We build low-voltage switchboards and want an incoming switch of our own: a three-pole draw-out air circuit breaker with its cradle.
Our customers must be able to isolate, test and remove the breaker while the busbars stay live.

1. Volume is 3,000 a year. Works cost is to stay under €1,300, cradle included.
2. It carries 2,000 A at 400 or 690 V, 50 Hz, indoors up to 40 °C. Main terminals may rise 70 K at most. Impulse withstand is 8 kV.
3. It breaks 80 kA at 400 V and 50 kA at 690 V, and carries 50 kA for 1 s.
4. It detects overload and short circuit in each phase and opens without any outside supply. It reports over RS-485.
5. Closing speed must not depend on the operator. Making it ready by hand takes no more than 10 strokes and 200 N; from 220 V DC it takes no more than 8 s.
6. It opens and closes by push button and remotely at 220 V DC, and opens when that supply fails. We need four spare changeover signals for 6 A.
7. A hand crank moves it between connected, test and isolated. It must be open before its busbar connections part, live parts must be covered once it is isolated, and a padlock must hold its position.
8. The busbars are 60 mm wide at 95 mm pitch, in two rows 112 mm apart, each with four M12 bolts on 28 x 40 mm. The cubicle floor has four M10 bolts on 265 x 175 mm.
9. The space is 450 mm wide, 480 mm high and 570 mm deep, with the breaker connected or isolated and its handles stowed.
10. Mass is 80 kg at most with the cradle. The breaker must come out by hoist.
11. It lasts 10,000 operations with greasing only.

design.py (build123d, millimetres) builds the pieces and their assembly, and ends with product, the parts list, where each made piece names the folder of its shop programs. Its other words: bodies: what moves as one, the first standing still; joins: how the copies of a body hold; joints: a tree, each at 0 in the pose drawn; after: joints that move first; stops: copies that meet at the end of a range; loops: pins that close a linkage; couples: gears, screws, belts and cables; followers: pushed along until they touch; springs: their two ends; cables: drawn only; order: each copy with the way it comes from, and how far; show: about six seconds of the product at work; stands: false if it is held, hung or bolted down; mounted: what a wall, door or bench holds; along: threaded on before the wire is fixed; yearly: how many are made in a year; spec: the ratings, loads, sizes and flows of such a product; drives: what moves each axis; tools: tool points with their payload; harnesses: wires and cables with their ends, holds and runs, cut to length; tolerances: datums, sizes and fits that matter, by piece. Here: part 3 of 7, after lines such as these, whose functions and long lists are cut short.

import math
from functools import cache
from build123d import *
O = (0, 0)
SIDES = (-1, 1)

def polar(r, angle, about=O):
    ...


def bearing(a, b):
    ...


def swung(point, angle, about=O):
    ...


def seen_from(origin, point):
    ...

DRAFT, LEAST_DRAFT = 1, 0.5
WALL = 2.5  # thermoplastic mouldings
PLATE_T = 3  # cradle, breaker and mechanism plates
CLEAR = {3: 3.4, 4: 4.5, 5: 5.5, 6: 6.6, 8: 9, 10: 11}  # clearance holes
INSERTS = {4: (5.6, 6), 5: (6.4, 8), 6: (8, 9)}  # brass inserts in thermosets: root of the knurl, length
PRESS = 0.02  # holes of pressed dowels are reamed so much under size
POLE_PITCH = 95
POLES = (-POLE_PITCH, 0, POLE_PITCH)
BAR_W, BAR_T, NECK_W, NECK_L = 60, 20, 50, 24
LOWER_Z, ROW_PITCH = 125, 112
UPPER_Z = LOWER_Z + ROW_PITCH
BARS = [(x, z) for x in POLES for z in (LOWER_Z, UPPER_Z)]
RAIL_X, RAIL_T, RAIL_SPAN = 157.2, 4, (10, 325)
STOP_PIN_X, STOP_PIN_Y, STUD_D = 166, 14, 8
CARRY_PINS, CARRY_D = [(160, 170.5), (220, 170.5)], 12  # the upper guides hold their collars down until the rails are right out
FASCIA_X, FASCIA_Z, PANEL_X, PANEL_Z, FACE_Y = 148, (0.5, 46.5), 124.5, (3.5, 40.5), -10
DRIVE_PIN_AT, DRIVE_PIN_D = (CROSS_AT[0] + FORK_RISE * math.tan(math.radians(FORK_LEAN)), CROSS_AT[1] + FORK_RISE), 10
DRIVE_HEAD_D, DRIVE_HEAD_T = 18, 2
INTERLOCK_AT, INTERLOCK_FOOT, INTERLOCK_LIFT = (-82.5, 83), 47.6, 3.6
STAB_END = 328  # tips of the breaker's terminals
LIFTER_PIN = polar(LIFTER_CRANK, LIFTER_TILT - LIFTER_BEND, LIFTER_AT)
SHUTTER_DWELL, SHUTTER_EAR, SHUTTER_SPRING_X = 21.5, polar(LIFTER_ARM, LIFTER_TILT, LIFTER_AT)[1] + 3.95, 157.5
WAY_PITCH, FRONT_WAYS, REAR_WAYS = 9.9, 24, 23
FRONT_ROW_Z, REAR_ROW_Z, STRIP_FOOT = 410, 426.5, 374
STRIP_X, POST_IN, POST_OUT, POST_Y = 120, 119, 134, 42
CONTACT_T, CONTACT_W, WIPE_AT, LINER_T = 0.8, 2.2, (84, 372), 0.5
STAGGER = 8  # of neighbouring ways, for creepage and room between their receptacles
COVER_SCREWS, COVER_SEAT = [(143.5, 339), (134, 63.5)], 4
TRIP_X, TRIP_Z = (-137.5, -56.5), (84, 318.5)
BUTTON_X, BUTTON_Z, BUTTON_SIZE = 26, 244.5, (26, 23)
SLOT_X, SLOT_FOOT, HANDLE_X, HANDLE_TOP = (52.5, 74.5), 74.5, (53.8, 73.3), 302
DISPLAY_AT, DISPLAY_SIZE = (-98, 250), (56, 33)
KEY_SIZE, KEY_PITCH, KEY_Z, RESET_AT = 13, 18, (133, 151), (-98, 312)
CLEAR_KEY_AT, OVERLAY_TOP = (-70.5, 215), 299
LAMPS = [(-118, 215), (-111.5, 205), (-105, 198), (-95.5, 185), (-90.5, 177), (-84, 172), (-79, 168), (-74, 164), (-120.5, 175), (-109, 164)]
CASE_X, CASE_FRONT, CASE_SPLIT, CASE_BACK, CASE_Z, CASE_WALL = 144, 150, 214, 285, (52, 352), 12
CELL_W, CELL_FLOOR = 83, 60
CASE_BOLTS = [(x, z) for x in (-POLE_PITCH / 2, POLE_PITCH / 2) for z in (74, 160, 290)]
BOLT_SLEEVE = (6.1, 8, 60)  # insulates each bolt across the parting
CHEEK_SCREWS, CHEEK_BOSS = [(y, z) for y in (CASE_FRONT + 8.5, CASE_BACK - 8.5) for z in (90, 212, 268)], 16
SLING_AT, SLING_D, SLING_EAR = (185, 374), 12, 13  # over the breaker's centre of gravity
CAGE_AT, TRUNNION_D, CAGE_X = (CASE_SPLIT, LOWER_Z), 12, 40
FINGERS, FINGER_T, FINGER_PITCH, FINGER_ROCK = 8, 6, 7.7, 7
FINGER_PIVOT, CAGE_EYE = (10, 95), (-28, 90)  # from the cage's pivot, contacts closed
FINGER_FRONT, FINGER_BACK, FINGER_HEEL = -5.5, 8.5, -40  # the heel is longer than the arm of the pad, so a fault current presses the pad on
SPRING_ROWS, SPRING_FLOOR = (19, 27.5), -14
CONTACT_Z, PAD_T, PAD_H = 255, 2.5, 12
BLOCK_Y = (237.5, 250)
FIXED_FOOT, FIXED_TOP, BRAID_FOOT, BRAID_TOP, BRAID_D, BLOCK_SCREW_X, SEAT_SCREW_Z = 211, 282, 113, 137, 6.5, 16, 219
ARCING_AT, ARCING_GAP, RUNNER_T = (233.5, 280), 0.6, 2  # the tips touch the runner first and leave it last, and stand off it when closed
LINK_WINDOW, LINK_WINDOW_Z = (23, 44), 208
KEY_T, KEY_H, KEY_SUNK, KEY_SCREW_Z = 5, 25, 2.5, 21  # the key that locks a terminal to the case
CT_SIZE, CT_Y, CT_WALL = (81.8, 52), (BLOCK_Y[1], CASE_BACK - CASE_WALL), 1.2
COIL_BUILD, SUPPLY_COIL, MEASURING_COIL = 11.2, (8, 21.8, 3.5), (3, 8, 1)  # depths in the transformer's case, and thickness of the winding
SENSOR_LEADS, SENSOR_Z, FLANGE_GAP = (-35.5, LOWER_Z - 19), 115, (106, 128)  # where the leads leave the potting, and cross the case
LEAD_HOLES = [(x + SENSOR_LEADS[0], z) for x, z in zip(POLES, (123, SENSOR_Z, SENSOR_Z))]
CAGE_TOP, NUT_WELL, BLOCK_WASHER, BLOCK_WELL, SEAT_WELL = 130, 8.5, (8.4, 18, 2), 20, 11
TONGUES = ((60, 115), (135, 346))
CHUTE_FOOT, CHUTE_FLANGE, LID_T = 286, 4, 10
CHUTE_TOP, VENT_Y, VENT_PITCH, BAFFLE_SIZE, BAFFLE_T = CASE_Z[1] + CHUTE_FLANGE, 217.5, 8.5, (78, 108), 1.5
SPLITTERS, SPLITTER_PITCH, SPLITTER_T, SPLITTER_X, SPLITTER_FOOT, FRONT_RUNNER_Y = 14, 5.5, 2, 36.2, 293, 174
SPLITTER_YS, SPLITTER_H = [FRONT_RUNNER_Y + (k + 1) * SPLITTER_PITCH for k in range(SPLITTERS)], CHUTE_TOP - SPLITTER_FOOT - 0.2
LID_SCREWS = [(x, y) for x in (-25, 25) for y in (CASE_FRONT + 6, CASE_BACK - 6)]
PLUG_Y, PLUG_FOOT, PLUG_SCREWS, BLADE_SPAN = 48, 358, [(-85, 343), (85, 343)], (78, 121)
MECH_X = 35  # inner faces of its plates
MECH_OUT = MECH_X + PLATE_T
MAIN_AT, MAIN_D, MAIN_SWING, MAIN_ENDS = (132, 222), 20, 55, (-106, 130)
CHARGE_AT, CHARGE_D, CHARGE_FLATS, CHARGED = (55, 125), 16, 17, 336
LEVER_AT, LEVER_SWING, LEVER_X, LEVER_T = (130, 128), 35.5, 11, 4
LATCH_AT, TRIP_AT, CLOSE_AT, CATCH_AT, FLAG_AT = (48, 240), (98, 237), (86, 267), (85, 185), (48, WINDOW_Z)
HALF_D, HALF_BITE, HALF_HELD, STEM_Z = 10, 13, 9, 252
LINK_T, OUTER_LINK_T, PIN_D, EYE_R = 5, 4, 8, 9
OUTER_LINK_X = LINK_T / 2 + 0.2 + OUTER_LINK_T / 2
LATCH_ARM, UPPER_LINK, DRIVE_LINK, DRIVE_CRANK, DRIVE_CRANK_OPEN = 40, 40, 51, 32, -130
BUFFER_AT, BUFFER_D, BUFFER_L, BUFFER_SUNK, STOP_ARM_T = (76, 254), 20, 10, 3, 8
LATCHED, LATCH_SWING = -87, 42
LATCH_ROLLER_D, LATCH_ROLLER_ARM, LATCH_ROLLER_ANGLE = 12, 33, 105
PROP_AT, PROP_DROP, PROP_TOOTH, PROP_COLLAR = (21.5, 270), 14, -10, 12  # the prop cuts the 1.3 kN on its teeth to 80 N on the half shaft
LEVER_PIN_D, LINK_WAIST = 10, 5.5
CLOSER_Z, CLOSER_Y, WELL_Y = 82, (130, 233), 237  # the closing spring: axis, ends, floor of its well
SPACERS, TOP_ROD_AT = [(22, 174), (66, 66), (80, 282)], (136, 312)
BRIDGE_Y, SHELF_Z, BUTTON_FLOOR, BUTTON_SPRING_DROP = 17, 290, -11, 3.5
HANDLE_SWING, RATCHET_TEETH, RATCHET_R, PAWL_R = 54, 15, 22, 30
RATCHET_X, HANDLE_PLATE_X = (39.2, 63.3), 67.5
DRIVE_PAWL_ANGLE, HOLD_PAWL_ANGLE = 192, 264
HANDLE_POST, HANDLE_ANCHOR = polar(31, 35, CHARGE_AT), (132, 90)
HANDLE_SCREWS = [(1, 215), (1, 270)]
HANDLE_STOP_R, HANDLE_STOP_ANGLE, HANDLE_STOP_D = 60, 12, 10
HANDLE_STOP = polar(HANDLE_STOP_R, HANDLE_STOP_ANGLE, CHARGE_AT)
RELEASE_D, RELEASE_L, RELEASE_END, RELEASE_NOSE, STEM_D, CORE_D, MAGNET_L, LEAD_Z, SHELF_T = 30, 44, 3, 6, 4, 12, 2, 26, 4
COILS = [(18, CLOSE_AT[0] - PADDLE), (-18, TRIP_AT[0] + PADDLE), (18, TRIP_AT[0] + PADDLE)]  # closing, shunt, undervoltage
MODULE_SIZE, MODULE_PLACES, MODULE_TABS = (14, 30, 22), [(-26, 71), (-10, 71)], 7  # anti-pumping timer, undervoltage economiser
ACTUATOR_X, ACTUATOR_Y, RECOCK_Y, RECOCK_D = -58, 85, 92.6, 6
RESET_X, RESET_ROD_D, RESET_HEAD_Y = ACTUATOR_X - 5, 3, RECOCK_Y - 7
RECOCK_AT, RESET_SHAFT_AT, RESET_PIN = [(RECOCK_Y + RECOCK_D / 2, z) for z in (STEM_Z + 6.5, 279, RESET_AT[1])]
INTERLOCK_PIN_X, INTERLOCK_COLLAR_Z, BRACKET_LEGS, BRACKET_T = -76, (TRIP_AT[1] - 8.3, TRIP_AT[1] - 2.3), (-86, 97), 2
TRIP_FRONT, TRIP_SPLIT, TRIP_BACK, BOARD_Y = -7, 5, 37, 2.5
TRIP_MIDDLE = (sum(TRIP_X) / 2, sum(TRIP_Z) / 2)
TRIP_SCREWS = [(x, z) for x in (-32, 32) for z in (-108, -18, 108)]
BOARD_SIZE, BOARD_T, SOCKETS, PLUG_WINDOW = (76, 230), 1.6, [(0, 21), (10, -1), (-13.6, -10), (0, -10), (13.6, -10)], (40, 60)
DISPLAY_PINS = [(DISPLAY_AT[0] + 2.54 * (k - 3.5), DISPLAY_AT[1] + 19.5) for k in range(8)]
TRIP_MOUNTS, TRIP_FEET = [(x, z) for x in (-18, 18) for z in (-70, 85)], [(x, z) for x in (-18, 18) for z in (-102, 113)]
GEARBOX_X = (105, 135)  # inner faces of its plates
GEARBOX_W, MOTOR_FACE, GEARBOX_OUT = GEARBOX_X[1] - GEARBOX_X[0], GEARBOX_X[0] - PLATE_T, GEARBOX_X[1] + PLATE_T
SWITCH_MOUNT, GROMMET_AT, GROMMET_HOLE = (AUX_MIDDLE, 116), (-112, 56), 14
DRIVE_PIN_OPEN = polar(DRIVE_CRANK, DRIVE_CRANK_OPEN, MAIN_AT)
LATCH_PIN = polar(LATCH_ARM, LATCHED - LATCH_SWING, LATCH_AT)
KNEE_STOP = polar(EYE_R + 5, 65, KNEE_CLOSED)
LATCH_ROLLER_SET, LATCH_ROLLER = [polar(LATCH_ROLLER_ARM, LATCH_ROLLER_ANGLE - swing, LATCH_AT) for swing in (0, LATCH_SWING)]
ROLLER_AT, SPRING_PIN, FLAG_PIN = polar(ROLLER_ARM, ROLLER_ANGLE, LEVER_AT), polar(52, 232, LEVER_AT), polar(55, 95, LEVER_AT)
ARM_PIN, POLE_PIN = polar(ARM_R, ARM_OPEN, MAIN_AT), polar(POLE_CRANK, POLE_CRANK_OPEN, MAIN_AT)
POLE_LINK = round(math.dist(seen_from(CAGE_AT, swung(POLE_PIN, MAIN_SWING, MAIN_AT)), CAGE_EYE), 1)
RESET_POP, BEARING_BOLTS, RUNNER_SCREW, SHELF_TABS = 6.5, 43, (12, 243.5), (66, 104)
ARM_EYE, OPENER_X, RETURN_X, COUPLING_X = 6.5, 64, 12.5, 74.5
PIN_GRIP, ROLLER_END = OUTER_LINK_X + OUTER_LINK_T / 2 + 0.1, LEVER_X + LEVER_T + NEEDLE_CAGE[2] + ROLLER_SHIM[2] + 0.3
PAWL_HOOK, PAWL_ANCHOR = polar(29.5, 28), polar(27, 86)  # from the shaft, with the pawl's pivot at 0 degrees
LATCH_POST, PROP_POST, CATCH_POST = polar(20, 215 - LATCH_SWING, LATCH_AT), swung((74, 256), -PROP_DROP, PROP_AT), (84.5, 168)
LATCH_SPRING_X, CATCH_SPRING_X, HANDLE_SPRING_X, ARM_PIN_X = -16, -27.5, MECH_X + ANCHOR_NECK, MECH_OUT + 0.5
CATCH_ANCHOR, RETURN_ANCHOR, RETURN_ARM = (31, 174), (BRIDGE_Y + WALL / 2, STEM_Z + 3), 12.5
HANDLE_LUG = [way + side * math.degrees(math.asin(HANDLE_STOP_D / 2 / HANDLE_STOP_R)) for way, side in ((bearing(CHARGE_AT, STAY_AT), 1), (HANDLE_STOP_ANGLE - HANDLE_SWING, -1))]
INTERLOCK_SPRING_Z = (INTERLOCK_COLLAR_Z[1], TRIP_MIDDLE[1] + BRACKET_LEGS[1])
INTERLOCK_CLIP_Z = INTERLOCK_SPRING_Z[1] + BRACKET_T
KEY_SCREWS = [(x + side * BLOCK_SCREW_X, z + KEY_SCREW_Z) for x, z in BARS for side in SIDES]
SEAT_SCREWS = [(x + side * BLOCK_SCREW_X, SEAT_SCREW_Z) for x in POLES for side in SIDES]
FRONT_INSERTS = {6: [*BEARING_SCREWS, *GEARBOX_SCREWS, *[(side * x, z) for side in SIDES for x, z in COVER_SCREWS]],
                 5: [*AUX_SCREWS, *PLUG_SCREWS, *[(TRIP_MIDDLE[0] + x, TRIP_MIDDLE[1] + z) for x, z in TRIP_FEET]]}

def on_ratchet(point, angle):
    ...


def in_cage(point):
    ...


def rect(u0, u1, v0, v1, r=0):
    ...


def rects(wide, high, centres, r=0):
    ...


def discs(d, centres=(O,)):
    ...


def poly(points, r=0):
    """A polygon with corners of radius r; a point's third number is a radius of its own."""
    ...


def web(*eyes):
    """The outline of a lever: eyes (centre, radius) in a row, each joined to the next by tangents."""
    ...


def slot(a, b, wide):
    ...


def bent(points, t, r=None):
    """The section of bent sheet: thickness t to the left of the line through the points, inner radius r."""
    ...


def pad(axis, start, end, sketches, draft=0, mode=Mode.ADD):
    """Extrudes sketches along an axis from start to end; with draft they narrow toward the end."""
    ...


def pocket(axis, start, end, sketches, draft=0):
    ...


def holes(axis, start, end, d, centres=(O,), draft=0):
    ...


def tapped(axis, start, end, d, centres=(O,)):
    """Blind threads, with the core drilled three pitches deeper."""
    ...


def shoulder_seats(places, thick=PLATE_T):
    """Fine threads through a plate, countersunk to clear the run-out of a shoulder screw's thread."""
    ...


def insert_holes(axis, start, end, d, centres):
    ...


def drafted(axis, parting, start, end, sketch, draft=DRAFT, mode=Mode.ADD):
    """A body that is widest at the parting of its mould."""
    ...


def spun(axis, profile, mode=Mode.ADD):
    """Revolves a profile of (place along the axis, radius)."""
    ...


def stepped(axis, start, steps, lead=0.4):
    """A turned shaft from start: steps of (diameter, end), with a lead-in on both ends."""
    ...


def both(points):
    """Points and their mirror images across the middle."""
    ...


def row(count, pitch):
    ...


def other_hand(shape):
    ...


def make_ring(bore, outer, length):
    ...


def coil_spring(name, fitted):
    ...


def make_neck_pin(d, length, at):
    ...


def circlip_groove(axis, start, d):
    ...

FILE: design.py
def handle_outline(inset):
    points = [(FACE_Y + inset, HANDLE_TOP - inset, 2), (FACE_Y + inset, 188, 60), (17 + inset, 129), (70, 145), (12 - inset, 222 - inset, 30), (12 - inset, HANDLE_TOP - inset, 2)]
    return poly([(*seen_from(CHARGE_AT, p), *p[2:]) for p in points]) + discs(80 - 2 * inset)


def make_charging_handle():
    left, right = HANDLE_X
    front, screws = FACE_Y - CHARGE_AT[0], [seen_from(CHARGE_AT, p) for p in HANDLE_SCREWS]
    ribs = [(x, z0 + 2.2 * k - CHARGE_AT[1]) for x in (left + 6, right - 6) for z0 in (192, 280) for k in range(9)]
    with BuildPart() as part:
        pad("X", left, right, handle_outline(0), LEAST_DRAFT)
        pocket("X", left, HANDLE_PLATE_X + PLATE_T, handle_outline(WALL), LEAST_DRAFT)
        holes("X", HANDLE_PLATE_X, right, 22)
        pocket("X", left, HANDLE_PLATE_X + PLATE_T, poly([O, polar(50, HANDLE_LUG[0] - 1.5), polar(50, HANDLE_LUG[1] + 1.5)]), LEAST_DRAFT)  # for the stop lug
        for y, z in screws:
            with Locations(Location((right, y, z), (0, 90, 0))):
                CounterSinkHole(CLEAR[3] / 2, 3.36, 4, 90)
        pocket("Y", front - 1, front + 0.6, rects(4.5, 1, ribs))
        pocket("Y", front - 1, front + 0.6, rects(4.5, 66, [(x, 245 - CHARGE_AT[1]) for x in (left + 6, right - 6)]))
    return part.part


def make_handle_plate():
    screws = [seen_from(CHARGE_AT, p) for p in HANDLE_SCREWS]
    with BuildPart() as part:
        pad("X", 0, PLATE_T, [discs(73), web((O, 16), ((-48, 68), 10), (screws[0], 7), (screws[1], 7))])
        pad("X", 0, PLATE_T, poly([O, *[(*polar(HANDLE_STOP_R + 7, way), 2) for way in HANDLE_LUG]]))  # this lug swings between the gearbox stay and the handle stop
        holes("X", 0, PLATE_T, 12.1)
        shoulder_seats(lateral(0, [polar(PAWL_R, DRIVE_PAWL_ANGLE)], LEFT))
        for d, centres in ((6 - PRESS, [seen_from(CHARGE_AT, HANDLE_POST)]), (3, screws), (3 - PRESS, [swung(PAWL_ANCHOR, DRIVE_PAWL_ANGLE)])):
            holes("X", 0, PLATE_T, d, centres)
    return part.part


# ---- Trip unit, about the middle of its face
def on_trip_unit(points):
    return [seen_from(TRIP_MIDDLE, p) for p in points]


def trip_keys():
    return on_trip_unit([(DISPLAY_AT[0] + x, z) for x in row(4, KEY_PITCH) for z in KEY_Z])


def trip_outline(inset):
    return rects(TRIP_X[1] - TRIP_X[0] + 3 - 2 * inset, TRIP_Z[1] - TRIP_Z[0] + 5 - 2 * inset, [O], 3.5 - inset)


def make_trip_unit_front():
    with BuildPart() as part:
        pad("Y", TRIP_SPLIT, TRIP_FRONT, trip_outline(0), DRAFT)
        pocket("Y", TRIP_SPLIT, TRIP_FRONT + 2, trip_outline(2), DRAFT)
        pad("Y", TRIP_FRONT + 2, BOARD_Y, discs(7, TRIP_SCREWS), DRAFT)
        holes("Y", BOARD_Y, TRIP_FRONT + 1.5, 2.45, TRIP_SCREWS, LEAST_DRAFT)
        pocket("Y", TRIP_FRONT, TRIP_FRONT + 2, rects(*DISPLAY_SIZE, on_trip_unit([DISPLAY_AT]), 1))
        holes("Y", TRIP_FRONT, TRIP_FRONT + 2, 10, trip_keys())
        holes("Y", TRIP_FRONT, TRIP_FRONT + 2, 6.4, on_trip_unit([RESET_AT, CLEAR_KEY_AT]))
        holes("Y", TRIP_FRONT, TRIP_FRONT + 2, 3, on_trip_unit(LAMPS))
    return part.part


def make_trip_unit_back():
    with BuildPart() as part:
        pad("Y", TRIP_SPLIT, TRIP_BACK, trip_outline(0), DRAFT)
        pocket("Y", TRIP_SPLIT, TRIP_BACK - 2, trip_outline(2), DRAFT)
        pad("Y", TRIP_BACK - 2, BOARD_Y + BOARD_T, discs(11, TRIP_SCREWS), LEAST_DRAFT)
        holes("Y", TRIP_BACK, BOARD_Y + 4, 7, TRIP_SCREWS, LEAST_DRAFT)
        holes("Y", BOARD_Y, TRIP_BACK, 3.3, TRIP_SCREWS)
        pad("Y", TRIP_BACK - 2, TRIP_BACK - 11, discs(9, TRIP_MOUNTS), DRAFT)
        holes("Y", TRIP_BACK, TRIP_BACK - 11, 3.6, TRIP_MOUNTS, LEAST_DRAFT)
        pocket("Y", TRIP_BACK, TRIP_BACK - 2, rects(*PLUG_WINDOW, [O], 3))  # for the harness plugs
        holes("Y", TRIP_BACK, TRIP_BACK - 2, RESET_ROD_D + 0.2, on_trip_unit([RESET_AT]))
    return part.part


def make_trip_board():
    with BuildPart() as part:
        pad("Z", 0, BOARD_T, rects(*BOARD_SIZE, [O], 2))
        holes("Z", 0, BOARD_T, 3.2, TRIP_SCREWS)
        holes("Z", 0, BOARD_T, RESET_ROD_D + 0.5, on_trip_unit([RESET_AT]))
    return part.part


def make_display():
    with BuildPart() as part:
        pad("Y", 0, 4.5, rects(DISPLAY_SIZE[0] + 7, DISPLAY_SIZE[1] + 10, [O]))
        pad("Y", 4.5, BOARD_Y - TRIP_FRONT - 2, rects(1.4, 0.6, [seen_from(DISPLAY_AT, at) for at in DISPLAY_PINS]))  # legs, soldered to the board
    return part.part


def make_keypad():
    thick, (left, foot), (right, top) = 0.3, *on_trip_unit([(TRIP_X[0] + 0.5, TRIP_Z[0] + 0.5), (TRIP_X[1] - 0.5, OVERLAY_TOP)])
    with BuildPart() as part:
        pad("Y", 0, -thick, rect(left, right, foot, top, 1))
        pad("Y", -thick, -0.9, [*rects(KEY_SIZE, KEY_SIZE, trip_keys(), 2.5), discs(8, on_trip_unit([CLEAR_KEY_AT]))], 30)
        holes("Y", 0, -0.2, 5, trip_keys() + on_trip_unit([CLEAR_KEY_AT]))  # over the switches' stems
        pocket("Y", 0, -thick, rects(*DISPLAY_SIZE, on_trip_unit([DISPLAY_AT]), 1))
        holes("Y", 0, -thick, 2.2, on_trip_unit(LAMPS))
    return part.part


def make_reset_button():
    with BuildPart() as part:
        pad("Y", BOARD_Y - 1, TRIP_FRONT - 4, discs(6.1), LEAST_DRAFT)
        fillet(part.edges().sort_by(Axis.Y)[0], 1.5)
        holes("Y", BOARD_Y - 1, TRIP_FRONT - 1, RESET_ROD_D + 0.13, draft=LEAST_DRAFT)
    return part.part


def make_reset_rod():
    with BuildPart() as part:
        stepped("Y", TRIP_FRONT - 1, [(RESET_ROD_D, RESET_HEAD_Y), (4.8, RECOCK_Y)])
    return part.part


def make_reset_spring():
    return coil_spring("Reset spring", RESET_HEAD_Y - TRIP_BACK)


def make_trip_unit_bracket():
    low, high = BRACKET_LEGS
    with BuildPart() as part:
        pad("X", -27, 27, bent([(CASE_FRONT, high + 24), (CASE_FRONT, high), (TRIP_BACK + 2, high), (TRIP_BACK + 2, low), (CASE_FRONT, low), (CASE_FRONT, low - 24)][::-1], 2))
        holes("Y", TRIP_BACK, TRIP_BACK + 2, CLEAR[4], TRIP_MOUNTS)
        pocket("Y", TRIP_BACK, TRIP_BACK + 2, rects(*PLUG_WINDOW, [O], 3))
        holes("Y", CASE_FRONT, CASE_FRONT - 2, CLEAR[5], TRIP_FEET)
        holes("Z", low - BRACKET_T, high + BRACKET_T, 6.2, [(INTERLOCK_AT[0] - TRIP_MIDDLE[0], INTERLOCK_AT[1])])
        holes("Z", high, high + BRACKET_T, GROMMET_HOLE, [(GROMMET_AT[0] - TRIP_MIDDLE[0], GROMMET_AT[1])])
    return part.part


# ---- Racking interlock: the rod rides on the cradle's cam and its collar turns the trip half shaft
def make_interlock_rod():
    top = INTERLOCK_CLIP_Z + 4
    with BuildPart() as part:
        spun("Z", [(INTERLOCK_FOOT, 0), (INTERLOCK_FOOT, 3, 2.9), (top - 0.4, 3), (top, 2.6), (top, 0)])
        spun("Z", [(INTERLOCK_CLIP_Z, 2.5), (INTERLOCK_CLIP_Z, 4), (INTERLOCK_CLIP_Z + 0.75, 4), (INTERLOCK_CLIP_Z + 0.75, 2.5)], Mode.SUBTRACT)
    return part.part


def make_interlock_collar():
    with BuildPart() as part:
        stepped("Z", INTERLOCK_COLLAR_Z[0], [(18, INTERLOCK_COLLAR_Z[1])])
        holes("Z", *INTERLOCK_COLLAR_Z, 6 - 2 * PRESS)
    return part.part


def make_interlock_spring():
    return coil_spring("Interlock spring", INTERLOCK_SPRING_Z[1] - INTERLOCK_SPRING_Z[0])


def make_e_clip():
    with BuildPart() as part:
        pad("Z", 0, 0.7, discs(11) - discs(5) - rect(0, 6, -2.05, 2.05))
    return part.part


# ---- Case
def case_half(face):
    """Three cells, open at the parting and at the top. Slides form the flat sides."""
    way = math.copysign(1, face - CASE_SPLIT)
    low, high = CASE_Z
    fall = abs(face - CASE_SPLIT) * math.tan(math.radians(LEAST_DRAFT))
    pad("X", -CASE_X, CASE_X, poly([(CASE_SPLIT, low), (face, low + fall), (face, high), (CASE_SPLIT, high)]))
    pocket("Y", CASE_SPLIT, face - way * CASE_WALL, [rect(x - CELL_W / 2, x + CELL_W / 2, CELL_FLOOR, high + 20, 4) for x in POLES], LEAST_DRAFT)
    for x in POLES:
        holes("X", x - CELL_W / 2 - 4.5, x + CELL_W / 2 + 4.5, TRUNNION_D + 0.3, [CAGE_AT])
    pad("Y", CASE_SPLIT, CASE_SPLIT + 4.2 + 0.2 * way, tongues(0.15 * (way > 0)), 3, Mode.SUBTRACT if way > 0 else Mode.ADD)
    holes("Y", CASE_SPLIT, face, CLEAR[6] + 1.1, CASE_BOLTS, LEAST_DRAFT)
    holes("Y", CASE_SPLIT - 4 * way, CASE_SPLIT + way * (BOLT_SLEEVE[2] / 2 + 0.2), BOLT_SLEEVE[1] + 0.65, CASE_BOLTS, LEAST_DRAFT)
    cheek_screws = [p for p in CHEEK_SCREWS if way * (p[0] - CASE_SPLIT) > 0]
    pad("Y", face - way * CASE_WALL, face - way * (CHEEK_BOSS + 1), rects(12, CHEEK_BOSS, both([(CASE_X - 9, z) for _, z in cheek_screws]), 3), DRAFT)
    for side in SIDES:
        insert_holes("X", side * CASE_X, side * (CASE_X - INSERTS[6][1] - 2), 6, cheek_screws)
    insert_holes("Z", high, high - 14, 5, [(pole + x, y) for pole in POLES for x, y in LID_SCREWS if way * (y - CASE_SPLIT) > 0])


def tongues(play):
    """They locate the halves and lengthen the creepage path from cell to cell."""
    return [rect(x - 2 - play, x + 2 + play, low - play, high + play, 1.5) for x in row(2, POLE_PITCH) for low, high in TONGUES]


def make_front_case():
    with BuildPart() as part:
        case_half(CASE_FRONT)
        pad("Y", CASE_SPLIT, CASE_FRONT, rects(15, 20, both(COVER_SCREWS[:1]), 5), LEAST_DRAFT)  # bosses for the cover's pillars
        # Well of the closing spring, with the socket of its seat
        pad("Y", CASE_FRONT + CASE_WALL, WELL_Y + 12, rect(-30, 30, CASE_Z[0] + 0.6, 112, 12), LEAST_DRAFT)
        pocket("Y", CASE_FRONT, WELL_Y, rect(-25.5, 25.5, CASE_Z[0] + 4.5, 107.5, 10), LEAST_DRAFT)
        holes("Y", WELL_Y, WELL_Y + 8, 20, [(0, CLOSER_Z)])
        # The opened cage shuts the arc's gas off from the pole link's window: its top runs under a shelf, and its face covers a collar
        wall, windows = CASE_FRONT + CASE_WALL, [(x, LINK_WINDOW_Z) for x in POLES]
        for x in POLES:
            pad("X", x - CELL_W / 2, x + CELL_W / 2, poly([(wall, 248.5), (188, 254), (188, 257), (wall, 258)]))
        with BuildPart():
            pad("Y", wall, CASE_SPLIT, rects(LINK_WINDOW[0] + 8, LINK_WINDOW[1] + 8, windows, 7), DRAFT)
            pad("X", -CASE_X, CASE_X, poly([(wall, 170), in_cage((-21, 50)), in_cage((-21, 125)), (wall, 242)]), mode=Mode.INTERSECT)
        pocket("Y", CASE_FRONT, 185, rects(*LINK_WINDOW, windows, 3), LEAST_DRAFT)
        holes("Y", CASE_FRONT, CASE_FRONT + CASE_WALL, 7, LEAD_HOLES, DRAFT)  # for the transformers' leads
        pad("Y", CASE_FRONT, MAIN_AT[0] + MAIN_D / 2 + 0.1, rects(10, MAIN_D - 0.4, both([(POLE_PITCH / 2, MAIN_AT[1])])), DRAFT)  # saddles behind the main shaft
        holes("Y", CASE_FRONT, CASE_FRONT + BUFFER_SUNK, BUFFER_D + 0.3, both([BUFFER_AT]), DRAFT)
        for d, centres in FRONT_INSERTS.items():
            insert_holes("Y", CASE_FRONT, CASE_FRONT + INSERTS[d][1] + 0.8, d, centres)
    return part.part


def make_rear_case():
    with BuildPart() as part:
        case_half(CASE_BACK)
        pocket("Y", CASE_SPLIT, WELL_Y + 13, rect(-30.5, 30.5, CASE_Z[0] - 5, 100), LEAST_DRAFT)  # round the spring well
        pad("Y", CASE_BACK, CASE_BACK + 10, [rect(x - 2.5, x + 2.5, *span, 2) for x in row(2, POLE_PITCH) for span in ((86, 148), (172, 278))], DRAFT)  # creepage ribs
        pad("Y", CT_Y[1], CT_Y[1] - 8, rects(60, 4, [(x, LOWER_Z + side * (CT_SIZE[1] / 2 + 2)) for x in POLES for side in SIDES], 1.5), DRAFT)  # seats of the transformers
        pad("Y", CT_Y[1], BLOCK_Y[1], rects(BAR_W, 15, [(x, SEAT_SCREW_Z - 0.5) for x in POLES], 4) + rects(BAR_W, 8, [(x, CONTACT_Z + 6) for x in POLES], 3), DRAFT)  # seats of the fixed contacts
        insert_holes("Y", BLOCK_Y[1], BLOCK_Y[1] + INSERTS[6][1] + 3, 6, SEAT_SCREWS)
        pocket("Y", CASE_BACK, CASE_BACK - CASE_WALL, rects(BAR_W + 0.8, BAR_T + 0.8, BARS), DRAFT)
        insert_holes("Y", CASE_BACK, CASE_BACK - INSERTS[6][1] - 1.2, 6, KEY_SCREWS)
        holes("Y", CASE_BACK, CASE_BACK - NUT_WELL, 17, CASE_BOLTS, DRAFT)
        for side in SIDES:
            holes("X", side * CASE_X, side * (CASE_X - DRIVE_HEAD_T - 0.5), DRIVE_HEAD_D + 6, [DRIVE_PIN_AT], DRAFT)
    return part.part


def make_bolt_sleeve():
    return make_ring(*BOLT_SLEEVE)


@cache
def make_breaker_plate():
    top, nose = LIFTER_PIN[1] - STUD_D / 2, LIFTER_PIN[0] + SHUTTER_DWELL  # its nose and top edge lift the shutter lever
    (y, z), neck = SLING_AT, CASE_SPLIT + 3
    ear = [(neck + 33, top, 6), (neck + 20, z + SLING_EAR, 20), (y - SLING_EAR, z + SLING_EAR, 12), (y - SLING_EAR, z - SLING_EAR, 12), (neck, CASE_Z[1], 5), (neck, top, 6)]
    with BuildPart() as part:
        pad("X", -PLATE_T / 2, PLATE_T / 2, poly([(CASE_FRONT, CASE_Z[0] + 2), (CASE_BACK, CASE_Z[0] + 2), (CASE_BACK, top - 34), (nose, top - 20), (nose, top, 1.5), *ear, (CASE_FRONT, top)], 3))
        holes("X", -PLATE_T, PLATE_T, SLING_D, [SLING_AT])
        holes("X", -PLATE_T, PLATE_T, CLEAR[6], CHEEK_SCREWS)
        holes("X", -PLATE_T, PLATE_T, 8, CARRY_PINS)
        holes("X", -PLATE_T, PLATE_T, DRIVE_PIN_D + 0.1, [DRIVE_PIN_AT])
    return part.part


@cache
def make_carrying_pin():
    rail = RAIL_X - CASE_X - PLATE_T
    with BuildPart() as part:
        stepped("X", -PLATE_T, [(7.95, 0), (16, rail - 0.3), (CARRY_D, rail + RAIL_T + 1)])
    return part.part


@cache
def make_drive_pin():
    """Goes through the breaker plate; its head is welded on behind."""
    with BuildPart() as part:
        stepped("X", -PLATE_T - DRIVE_HEAD_T, [(DRIVE_HEAD_D, -PLATE_T), (DRIVE_PIN_D, 7)])
    return part.part


# ---- Poles
@cache
def make_main_terminal():
    length, key, half = STAB_END - BLOCK_Y[1], CASE_BACK - BLOCK_Y[1], BAR_T / 2
    with BuildPart() as part:
        pad("Y", 0, length, rects(BAR_W, BAR_T, [O]))
        chamfer(part.edges().filter_by(Axis.X).group_by(Axis.Y)[-1], 1.5)
        pocket("X", -BAR_W, BAR_W, rect(key - 0.1, key + KEY_T, half - KEY_SUNK, half))
        pocket("Z", -BAR_T, BAR_T, [rect(side * NECK_W / 2, side * BAR_W, 0, NECK_L) for side in SIDES])  # leaves room for the transformer's winding
        tapped("Y", 0, 17, 8, both([(BLOCK_SCREW_X, 0)]))
    return part.part


@cache
def make_terminal_key():
    foot = BAR_T / 2 - KEY_SUNK
    with BuildPart() as part:
        pad("Y", 0, KEY_T, rect(-BAR_W / 2, BAR_W / 2, foot, foot + KEY_H, 2.5))
        holes("Y", 0, KEY_T, CLEAR[6], both([(BLOCK_SCREW_X, KEY_SCREW_Z)]))
    return part.part


def copper_block(foot, top):
    thick = BLOCK_Y[1] - BLOCK_Y[0]
    pad("Y", -thick, 0, rect(-BAR_W / 2, BAR_W / 2, foot, top))
    holes("Y", -thick, 0, CLEAR[8], both([(BLOCK_SCREW_X, 0)]))
    holes("Y", -thick, -4, BLOCK_WELL, both([(BLOCK_SCREW_X, 0)]))


@cache
def make_fixed_contact():
    top = FIXED_TOP - UPPER_Z
    with BuildPart() as part:
        copper_block(FIXED_FOOT - UPPER_Z, top)
        for d, floor in ((CLEAR[6], 0), (SEAT_WELL, -6)):
            holes("Y", BLOCK_Y[0] - BLOCK_Y[1], floor, d, both([(BLOCK_SCREW_X, SEAT_SCREW_Z - UPPER_Z)]))
        tapped("Z", top, top - 8, 4, both([(RUNNER_SCREW[0], RUNNER_SCREW[1] - BLOCK_Y[1])]))
    return part.part


@cache
def make_braid_block():
    with BuildPart() as part:
        copper_block(BRAID_FOOT - LOWER_Z, BRAID_TOP - LOWER_Z)
    return part.part


def contact_pad(wide):
    with BuildPart() as part:
        pad("Y", 0, PAD_T, rects(wide, PAD_H, [O], 0.5))
    return part.part


@cache
def make_fixed_pad():
    return contact_pad(BAR_W)


@cache
def make_moving_pad():
    return contact_pad(FINGER_T)


@cache
def make_arc_runner():
    """Its lip is the fixed arcing contact."""
    lip = ARCING_AT[0] + RUNNER_T
    with BuildPart() as part:
        pad("X", -BAR_W / 2, BAR_W / 2, bent([(lip, -9), (lip, 0), (BLOCK_Y[1] + 3, 0), (BLOCK_Y[1] + 10, 9), (BLOCK_Y[1] + 10, 62)], RUNNER_T))
        holes("Z", 0, RUNNER_T, CLEAR[4], both([RUNNER_SCREW]))
    return part.part


@cache
def cage_moulding():
    """A tray between two cheeks; its mould parts in the plane of the trunnions."""
    cheek, wall, front, back, top = FINGERS * FINGER_PITCH / 2 - 0.7, CELL_W / 2, -19, -11, CAGE_TOP
    seats = [(x, FINGER_PIVOT[1] + z) for x in row(FINGERS, FINGER_PITCH) for z in SPRING_ROWS]
    heel = FINGER_PIVOT[0] + swung((FINGER_FRONT, FINGER_HEEL), -FINGER_ROCK)[0]
    with BuildPart() as part:
        pad("X", -CAGE_X, CAGE_X, [discs(20), poly([(-9, -3), (9.5, 0), (9.5, 74, 10), (20, 86, 5), (20, 104, 5), (3, top - 0.5), (0, top), (*polar(-front, 180 + DRAFT, (0, top)), 3), (front, 24, 10)])])
        drafted("Y", 0, -25, 25, rect(-CAGE_X, CAGE_X, -20, top + 10), mode=Mode.INTERSECT)
        pocket("Y", 0, -25, rect(-cheek, cheek, -20, 26), -DRAFT)  # between the legs
        with BuildPart(mode=Mode.SUBTRACT):
            pad("X", -CAGE_X, CAGE_X, poly([(0, -20), (30, -20), (30, top + 1), (0, top + 1), (0, top - 3), (-5, top - 4), (-5, 108), (back, 106), (back, 64), (heel, 60), (heel, 52), (back, 48), (back, 42), (0, 32)]))
            pad("Z", -20, top + 1, poly([(side * (cheek + y / 100), y) for side in SIDES for y in (-20, 40)[::side]]), mode=Mode.INTERSECT)
        holes("Y", -5, SPRING_FLOOR, 6.4, seats, LEAST_DRAFT)
        for side in SIDES:
            spun("X", [(side * x, r) for x, r in ((CAGE_X - 1, 0), (CAGE_X - 1, 9), (wall - 0.7, 9), (wall - 0.4, TRUNNION_D / 2), (wall + 3.6, TRUNNION_D / 2), (wall + 4.2, 0))])
            with BuildPart():  # an ear for the pole link
                pad("X", 0, side * 11, web((CAGE_EYE, 8), ((front + 2, CAGE_EYE[1]), 11.5)))
                pad("Y", front + 1, front - 20, rect(side * (LINK_T / 2 + 0.15), side * 10.1, 70, 110), LEAST_DRAFT, Mode.INTERSECT)
    return part.part


@cache
def make_contact_cage():
    with BuildPart() as part:
        add(cage_moulding())
        holes("X", -11, 11, PIN_D - PRESS, [CAGE_EYE])
        holes("X", -CAGE_X, CAGE_X, PIN_D - PRESS, [FINGER_PIVOT])
    return part.part


@cache
def make_spring_shield():
    """A paper comb on top of the cage, which keeps arc spatter out of the contact springs."""
    with BuildPart() as part:
        pad("Z", 0, LINER_T, [rect(-29.5, 29.5, -15, 2.5, 1), *rects(1.3, 12, [(x, 7) for x in row(FINGERS - 1, FINGER_PITCH)], 0.5)])
    return part.part


@cache
def make_moving_contact():
    pad_z, (tip_y, tip_z) = CONTACT_Z - CAGE_AT[1] - FINGER_PIVOT[1], seen_from(FINGER_PIVOT, seen_from(CAGE_AT, ARCING_AT))
    with BuildPart() as part:
        pad("X", -FINGER_T / 2, FINGER_T / 2, [discs(18), poly([
            (FINGER_FRONT, FINGER_HEEL), (FINGER_BACK, FINGER_HEEL), (FINGER_BACK, pad_z + 8, 2), (FINGER_BACK - 2.5, pad_z + 16, 4),
            (tip_y - ARCING_GAP, tip_z - 2.5, 2), (tip_y - ARCING_GAP, tip_z + 1.5, 2),  # arcing tip
            (2, tip_z + 5, 2), (FINGER_FRONT - 3, tip_z + 4, 2), (FINGER_FRONT, pad_z + 10, 8)])])
        holes("X", -FINGER_T, FINGER_T, PIN_D + 0.1)
    return part.part


@cache
def make_transformer_case():
    depth = CT_Y[1] - CT_Y[0]
    with BuildPart() as part:
        pad("Y", 0, depth, rects(*CT_SIZE, [O], 6), LEAST_DRAFT)
        pocket("Y", depth, 0, rects(NECK_W + 1.4, BAR_T + 1.4, [O], 0.5), LEAST_DRAFT)  # CT window over a bar 50 x 20
        add(transformer_room(), mode=Mode.SUBTRACT)
    return part.part

@cache
def transformer_room():
    floor = CT_Y[1] - CT_Y[0] - CT_WALL
    with BuildPart(mode=Mode.PRIVATE) as room:
        pad("Y", 0, floor, rects(CT_SIZE[0] - 2 * CT_WALL, CT_SIZE[1] - 2 * CT_WALL, [O], 6 - CT_WALL), LEAST_DRAFT)
        pocket("Y", floor, 0, rects(NECK_W + 3.8, BAR_T + 3.8, [O], 1.6), LEAST_DRAFT)
    return room.part


def coil_outline(build):
    return rects(NECK_W + 4.2 + 2 * build, BAR_T + 4.2 + 2 * build, [O], 1.8 + build)[0]


def transformer_ring(inset):
    return coil_outline(COIL_BUILD - inset) - coil_outline(inset)


def ring_core(front, back, wound):
    with BuildPart() as part:
        pad("Y", front + wound, back - wound, transformer_ring(wound))
    return part.part


def ring_winding(front, back, wound):
    with BuildPart() as part:
        pad("Y", front, back, transformer_ring(0))
        pocket("Y", front + wound, back - wound, transformer_ring(wound))
        holes("Z", -BAR_T / 2 - 8, -CT_SIZE[1] / 2, 2, [(-20, (front + back) / 2)])  # where its leads come out
    return part.part


@cache
def make_transformer_core():
    return ring_core(*SUPPLY_COIL)


@cache
def make_transformer_winding():
    return ring_winding(*SUPPLY_COIL)


@cache
def make_measuring_former():
    return ring_core(*MEASURING_COIL)


@cache
def make_measuring_winding():  # air-cored, so that it stays linear up to the fault current
    return ring_winding(*MEASURING_COIL)


@cache
def make_transformer_potting():
    with BuildPart() as part:
        add(transformer_room())
        pocket("Y", MEASURING_COIL[0], SUPPLY_COIL[1], coil_outline(COIL_BUILD))
    return part.part


@cache
def make_chute_housing():
    front, back, top = CASE_FRONT + CASE_WALL + 0.5, CASE_BACK - CASE_WALL - 0.5, CHUTE_TOP
    with BuildPart() as part:
        pad("Z", CASE_Z[1], top, rect(-44, 44, CASE_FRONT + 0.5, CASE_BACK - 0.5, 3), DRAFT)
        pad("Z", CASE_Z[1], CHUTE_FOOT, rect(-40.5, 40.5, front, back, 3), LEAST_DRAFT)
        pocket("Z", top, CHUTE_FOOT, rect(-33.5, 33.5, front + 5, back - 5, 2), LEAST_DRAFT)
        pocket("Z", top, SPLITTER_FOOT, rects(74, SPLITTER_T + 1.4, [(0, y) for y in (FRONT_RUNNER_Y, *SPLITTER_YS)]), LEAST_DRAFT)
        holes("Z", top, CASE_Z[1], CLEAR[5], LID_SCREWS)
    return part.part


@cache
def make_splitter():
    half = [(3, 20), (27, 0), (SPLITTER_X, 0), (SPLITTER_X, SPLITTER_H)]
    with BuildPart() as part:
        pad("Y", -SPLITTER_T / 2, SPLITTER_T / 2, poly([(0, 36, 1.2), *half, *[(-x, z) for x, z in half[::-1]]], 1))
    return part.part


@cache
def make_front_runner():
    """Stands in the first slot of the chute; its horn takes the arc over from the open contacts."""
    with BuildPart() as part:
        pad("Y", -SPLITTER_T / 2, SPLITTER_T / 2, rect(-SPLITTER_X, SPLITTER_X, 0, SPLITTER_H, 1))
        pad("X", -26, 26, bent([(-SPLITTER_T / 2, 0), (-SPLITTER_T / 2, -6), (11, -10)], SPLITTER_T))
    return part.part


@cache
def make_chute_baffle():
    """Its slots stand between those of the lid, so that the gas turns twice."""
    with BuildPart() as part:
        pad("Z", 0, BAFFLE_T, rects(*BAFFLE_SIZE, [O], 3))
        pocket("Z", 0, BAFFLE_T, rects(25, 4, both([(15.5, y) for y in row(10, VENT_PITCH)]), 1.5))
    return part.part


@cache
def make_chute_lid():
    with BuildPart() as part:
        pad("Z", 0, LID_T, rect(-44, 44, CASE_FRONT + 0.5, CASE_BACK - 0.5, 3), DRAFT)
        pocket("Z", 0, BAFFLE_T, rects(BAFFLE_SIZE[0] + 0.5, BAFFLE_SIZE[1] + 0.5, [(0, VENT_Y)], 3), DRAFT)
        pocket("Z", BAFFLE_T, LID_T - 3.5, rects(62, 96, [(0, VENT_Y)], 3), DRAFT)  # cooling chamber
        pocket("Z", LID_T, LID_T - 3.5, rects(25, 4, both([(15.5, VENT_Y + y) for y in row(11, VENT_PITCH)]), 1.5), DRAFT)
        holes("Z", 0, 4, CLEAR[5], LID_SCREWS)
        pocket("Z", LID_T, 4, rects(12, 14, LID_SCREWS, 3), DRAFT)
    return part.part


def plug_ways():
    return [(x, k % 2 * STAGGER) for k, x in enumerate(row(FRONT_WAYS + REAR_WAYS, WAY_PITCH / 2))]


def make_control_plug():
    deck, heel, ways = WIPE_AT[1] - CONTACT_T, BLADE_SPAN[1], plug_ways()
    rib = [(0.7, PLUG_Y + 0.5), (0.7, heel + STAGGER + 2), (0.2, heel + STAGGER + 7)]  # pointed, to lead the contacts in
    with BuildPart() as part:
        pad("Z", PLUG_FOOT, deck, rect(-STRIP_X - 1, STRIP_X + 1, PLUG_Y, CASE_FRONT, 1), DRAFT)
        pocket("Z", PLUG_FOOT, deck - 3, rect(WALL - STRIP_X - 1, STRIP_X + 1 - WALL, PLUG_Y + WALL, CASE_FRONT - 3, 1), DRAFT)
        pad("Z", deck, STRIP_FOOT - 0.7, [poly([(x + side * half, y) for side in SIDES for half, y in rib[::side]]) for x in row(len(ways) + 1, WAY_PITCH / 2)], DRAFT)
        pocket("Z", deck, deck - 3, rects(2.74, 1, [(x, y + heel - CONTACT_T / 2) for x, y in ways]))
        pocket("Z", deck, deck - 1, rects(2.74, 1.6, [(x, y + heel - 1.2) for x, y in ways]))  # room for the blade's bend
        for x, z in PLUG_SCREWS:
            pad("Z", PLUG_FOOT, z - 6, rect(x - 10, x + 10, CASE_FRONT - 3, CASE_FRONT), LEAST_DRAFT)
            pocket("Y", CASE_FRONT, CASE_FRONT - 3, web(((x, z), CLEAR[5] / 2), ((x, z - 10), 3)))
    return part.part


@cache
def make_plug_blade():
    nose, heel = BLADE_SPAN
    with BuildPart() as part:
        pad("X", -1.4, 1.4, bent([(heel, -12), (heel, 0), (nose, 0)], CONTACT_T))  # its leg is a 2.8 push-on tab
    return part.part


# ---- Operating mechanism
def plate_pivots(side):
    return lateral(side * PLATE_T, [FLAG_AT, polar(PAWL_R, HOLD_PAWL_ANGLE, CHARGE_AT)], (side, 0, 0)) + lateral(0, [CATCH_AT], (-side, 0, 0))


@cache
def make_right_mechanism_plate():
    root, (low, middle, high) = CASE_FRONT - 3 * PLATE_T, sorted({z for _, z in CASE_BOLTS})
    with BuildPart() as part:
        pad("X", 0, PLATE_T, poly([(14, 76), (50, 76), (56, 58), (root, 58, 0), (root, 194), (120, 194), (120, 252), (root, 252), (root, 322), (124, 322), (112, 300), (24, 300), (12, 288), (12, 232), (14, 228)], 3))
        for bottom, top in ((low - 14, FLANGE_GAP[0]), (FLANGE_GAP[1], middle + 12), (high - 16, high + 14)):
            pad("Z", bottom, top, bent([(21, CASE_FRONT), (0, CASE_FRONT), (0, root)], PLATE_T))
        holes("Y", root, CASE_FRONT, CLEAR[6], [(POLE_PITCH / 2 - MECH_X, z) for z in (low, middle, high)])
        for d, centres in ((18, [CHARGE_AT]), (12.05, [LEVER_AT]), (12, [DRIVE_PIN_OPEN]), (8.05, [LATCH_AT, PROP_AT, TRIP_AT, CLOSE_AT, RESET_SHAFT_AT, TOP_ROD_AT]), (6.05, [KNEE_STOP, HANDLE_STOP]),
                           (CLEAR[5], SPACERS), (6 - PRESS, [HANDLE_ANCHOR]), (3 - PRESS, [on_ratchet(PAWL_ANCHOR, HOLD_PAWL_ANGLE), CATCH_ANCHOR])):
            holes("X", 0, PLATE_T, d, centres)
        shoulder_seats(plate_pivots(1))
        pocket("X", 0, PLATE_T, arc_slot(FLAG_PIN, LEVER_AT, LEVER_SWING + 1, 7))
        pocket("X", 0, PLATE_T, [rect(BRIDGE_Y - 0.15, BRIDGE_Y + WALL + 0.15, STEM_Z - 5.1, STEM_Z + 5.1), *rects(12.2, SHELF_T + 0.3, [(y, SHELF_Z + SHELF_T / 2) for y in SHELF_TABS])])
    return part.part


def make_left_mechanism_plate():
    return other_hand(make_right_mechanism_plate())


def arc_slot(start, about, swing, wide):
    with BuildSketch(mode=Mode.PRIVATE) as sketch:
        with BuildLine(mode=Mode.PRIVATE):
            path = CenterArc(about, math.dist(about, start), bearing(about, start), swing)
        SlotArc(path, wide)
    return sketch.sketch


@cache
def make_plate_spacer():
    with BuildPart() as part:
        stepped("X", -MECH_X, [(10, LATCH_SPRING_X - 4), (4, LATCH_SPRING_X + 4), (10, -3), (3.6, 3), (10, MECH_X)])  # a neck takes a spring's loop
        for side in SIDES:
            tapped("X", side * MECH_X, side * (MECH_X - 10), 5)
    return part.part


def make_top_rod():
    with BuildPart() as part:
        stepped("X", -OPENER_X - 6, [(8, -OPENER_X - 1.5), (6, 1.5 - OPENER_X), (8, -MECH_X), (12, MECH_X), (8, OPENER_X - 1.5), (6, OPENER_X + 1.5), (8, OPENER_X + 6)])
    return part.part


def make_knee_stop():
    with BuildPart() as part:
        stepped("X", -MECH_OUT, [(6, -MECH_X), (10, MECH_X), (6, MECH_OUT)])
    return part.part


def make_handle_stop():
    with BuildPart() as part:
        stepped("X", MECH_X, [(6, MECH_OUT), (HANDLE_STOP_D, MOTOR_FACE), (6, GEARBOX_X[0])])
    return part.part


def make_button_bridge():
    with BuildPart() as part:
        pad("Y", 0, WALL, [rect(-MECH_X, MECH_X, -17, 9), rect(-MECH_OUT, MECH_OUT, -5, 5)])
        holes("Y", 0, WALL, 4.2, both([(BUTTON_X, 0)]))
        holes("Y", 0, WALL, 3, both([(RETURN_X + x, RETURN_ANCHOR[1] - STEM_Z) for x in row(2, 5.4)]))  # the half shafts' springs hook round the webs
    return part.part


def make_coil_shelf():
    with BuildPart() as part:
        pad("Z", 0, SHELF_T, [rect(-MECH_X, MECH_X, 54, 129), *rects(2 * MECH_OUT, 12, [(0, y) for y in SHELF_TABS])])
        holes("Z", 0, SHELF_T, 12, COILS)
        holes("Z", 0, SHELF_T, CLEAR[4], MODULE_PLACES)
    return part.part


def make_actuator_bracket():
    with BuildPart() as part:
        pad("Z", -9, 9, bent([(-11, 0), (-MECH_OUT - ACTUATOR_X, 0), (-MECH_OUT - ACTUATOR_X, 30)], SHELF_T, 2))
        holes("Y", 0, SHELF_T, 12)
    return part.part


def make_reset_shaft():
    with BuildPart() as part:
        stepped("X", RESET_X - LINK_T / 2, [(8, 0.2 - MECH_X), (10, MECH_X - 0.2), (8, MECH_OUT)])
    return part.part


def make_reset_lever():
    """A fired actuator keeps the breaker tripped and throws the red button out, which presses it back onto its magnet."""
    nose, pin = (seen_from(RESET_SHAFT_AT, p) for p in (RECOCK_AT, RESET_PIN))
    with BuildPart() as part:
        pad("X", -LINK_T / 2, LINK_T / 2, [slot(nose, O, RECOCK_D), web((O, 8), (pin, 6))])
        holes("X", -LINK_T, LINK_T, 8 - 2 * PRESS)
        holes("X", -LINK_T, LINK_T, RECOCK_D - PRESS, [pin])
    return part.part


def make_main_shaft():
    with BuildPart() as part:
        stepped("X", MAIN_ENDS[0], [(MAIN_D, MAIN_ENDS[1])], 1)
    return part.part


def crank(*pins, bore=PIN_D + 0.05, eye=EYE_R):
    eyes = [seen_from(MAIN_AT, pin) for pin in pins]
    with BuildPart() as part:
        pad("X", -OUTER_LINK_T / 2, OUTER_LINK_T / 2, [web((O, 15.5), (at, eye)) for at in eyes])
        holes("X", -OUTER_LINK_T, OUTER_LINK_T, MAIN_D + 0.1)
        holes("X", -OUTER_LINK_T, OUTER_LINK_T, bore, eyes)
    return part.part


@cache
def make_pole_crank():
    return crank(POLE_PIN, eye=8)


@cache
def make_drive_crank():
    return crank(POLE_PIN, DRIVE_PIN_OPEN)


@cache
def make_shaft_arm():
    return crank(ARM_PIN, bore=6 - PRESS, eye=ARM_EYE)


@cache
def make_stop_arm():
    """Ends the opening stroke on a buffer."""
    face, middle = CASE_FRONT + BUFFER_SUNK - BUFFER_L - MAIN_AT[0], BUFFER_AT[1] - MAIN_AT[1]
    with BuildPart() as part:
        pad("X", -STOP_ARM_T / 2, STOP_ARM_T / 2, [discs(34), poly([(-12, 0), (face, 0), (face, middle + 9, 2), (2, middle + 9, 3)])])
        holes("X", -STOP_ARM_T, STOP_ARM_T, MAIN_D + 0.1)
    return part.part


@cache
def make_buffer():
    with BuildPart() as part:
        pad("Z", 0, BUFFER_L, discs(BUFFER_D))
    return part.part


def make_arm_pin():
    return make_neck_pin(6, 30, OPENER_X - ARM_PIN_X)


@cache
def make_main_bearing():
    back = CASE_FRONT - MAIN_AT[0]
    with BuildPart() as part:
        pad("X", -5, 5, [slot(O, (back, 0), 31) & rect(-20, back, -20, 20), rect(back - 11, back, -BEARING_BOLTS / 2 - 6, BEARING_BOLTS / 2 + 6)])
        pocket("X", -5, 5, slot(O, (back, 0), MAIN_D + 0.1))
        holes("Y", 0, back, CLEAR[6], [(0, z) for z in row(2, BEARING_BOLTS)])
    return part.part


def link(length, thick, eye, waist):
    ends = [O, (length, 0)]
    with BuildPart() as part:
        pad("X", -thick / 2, thick / 2, [discs(2 * eye, ends), slot(*ends, 2 * waist)])
        holes("X", -thick, thick, PIN_D + 0.05, ends)
    return part.part


@cache
def make_pole_link():
    return link(POLE_LINK, LINK_T, 8.5, 8.5)


@cache
def make_upper_link():
    return link(UPPER_LINK, OUTER_LINK_T, 8, 8)


def make_drive_link():
    return link(DRIVE_LINK, LINK_T, EYE_R, LINK_WAIST)


@cache
def make_link_pin():
    with BuildPart() as part:
        stepped("X", -PIN_GRIP - 2, [(11, -PIN_GRIP), (PIN_D - 0.02, PIN_GRIP + 2.5)])
        circlip_groove("X", PIN_GRIP, PIN_D)
    return part.part


def make_trip_latch():
    """Carries the toggle's anchor and, opposite, the rollers that the prop holds. Its nose stops on the prop shaft as it resets."""
    nose = swung(polar(PROP_COLLAR / 2 + 4.1, bearing(PROP_AT, LATCH_ROLLER_SET), PROP_AT), -LATCH_SWING, LATCH_AT)
    pin, roller, post, nose = (seen_from(LATCH_AT, p) for p in (LATCH_PIN, LATCH_ROLLER, LATCH_POST, nose))
    with BuildPart() as part:
        pad("X", -LINK_T / 2, LINK_T / 2, [web((pin, EYE_R), (O, 12), (roller, 8), (nose, 4)), web((O, 10), (post, 5))])
        holes("X", -LINK_T, LINK_T, 10)
        holes("X", -LINK_T, LINK_T, PIN_D + 0.05, [pin, roller])
        holes("X", -LINK_T, LINK_T, 4 - PRESS, [post])
    return part.part


def make_latch_roller():
    return make_ring(PIN_D + 0.05, LATCH_ROLLER_D, OUTER_LINK_T)


@cache
def make_trip_prop():
    """Its tail rests on the half shaft. Once let go it ducks under the rollers, and its rim keeps the half shaft turned until they are back behind the tooth."""
    reach, roller = math.dist(PROP_AT, TRIP_AT) - 0.15, seen_from(PROP_AT, LATCH_ROLLER_SET)
    edge = bearing(PROP_AT, TRIP_AT) + math.degrees(math.asin((HALF_D / 2 + 0.4) / reach))
    rim, seat = edge + PROP_DROP + 1.5, roller[1] - LATCH_ROLLER_D / 2
    touch, track = polar(LATCH_ROLLER_D / 2 + 0.1, PROP_TOOTH, roller), swung(seen_from(PROP_AT, LATCH_AT), PROP_DROP)
    root = polar((touch[1] - seat) / math.cos(math.radians(PROP_TOOTH)), PROP_TOOTH - 90, touch)
    with BuildPart() as part:
        with BuildSketch(mode=Mode.PRIVATE) as outline:
            add(poly([(0, -6), (4, -14, 4), (35, -15.3, 10), polar(reach - 8, edge), polar(reach + 5, edge), polar(reach + 5, rim), (*polar(reach - 6, rim), 2),
                      (*polar(reach - 6, edge + 8), 3), (57, -10), (root[0], seat), (10, seat), (0, 4)]) & discs(2 * reach))
            add(poly([root, polar(8, PROP_TOOTH + 90, touch), (55, 8), (55, -12), (root[0], -12)]) & discs(2 * LATCH_ROLLER_ARM - LATCH_ROLLER_D, [track]))
            add(discs(16))
        pad("X", -OUTER_LINK_T / 2, OUTER_LINK_T / 2, outline.sketch)
        holes("X", -OUTER_LINK_T, OUTER_LINK_T, 10)
        holes("X", -OUTER_LINK_T, OUTER_LINK_T, 3 - PRESS, [swung(seen_from(PROP_AT, PROP_POST), PROP_DROP)])
    return part.part


def make_prop_shaft():
    inner, outer = OUTER_LINK_X - OUTER_LINK_T / 2, OUTER_LINK_X + OUTER_LINK_T / 2
    with BuildPart() as part:
        stepped("X", -MECH_OUT, [(8, 0.1 - MECH_X), (9.8, -outer), (10.03, -inner), (PROP_COLLAR, inner), (10.03, outer), (9.8, MECH_X - 0.1), (8, MECH_OUT)])
    return part.part


def make_latch_shaft():
    with BuildPart() as part:
        stepped("X", -MECH_OUT, [(8, 0.2 - MECH_X), (12, -LINK_T / 2), (10.03, LINK_T / 2), (9.8, MECH_X - 0.2), (8, MECH_OUT)])
    return part.part
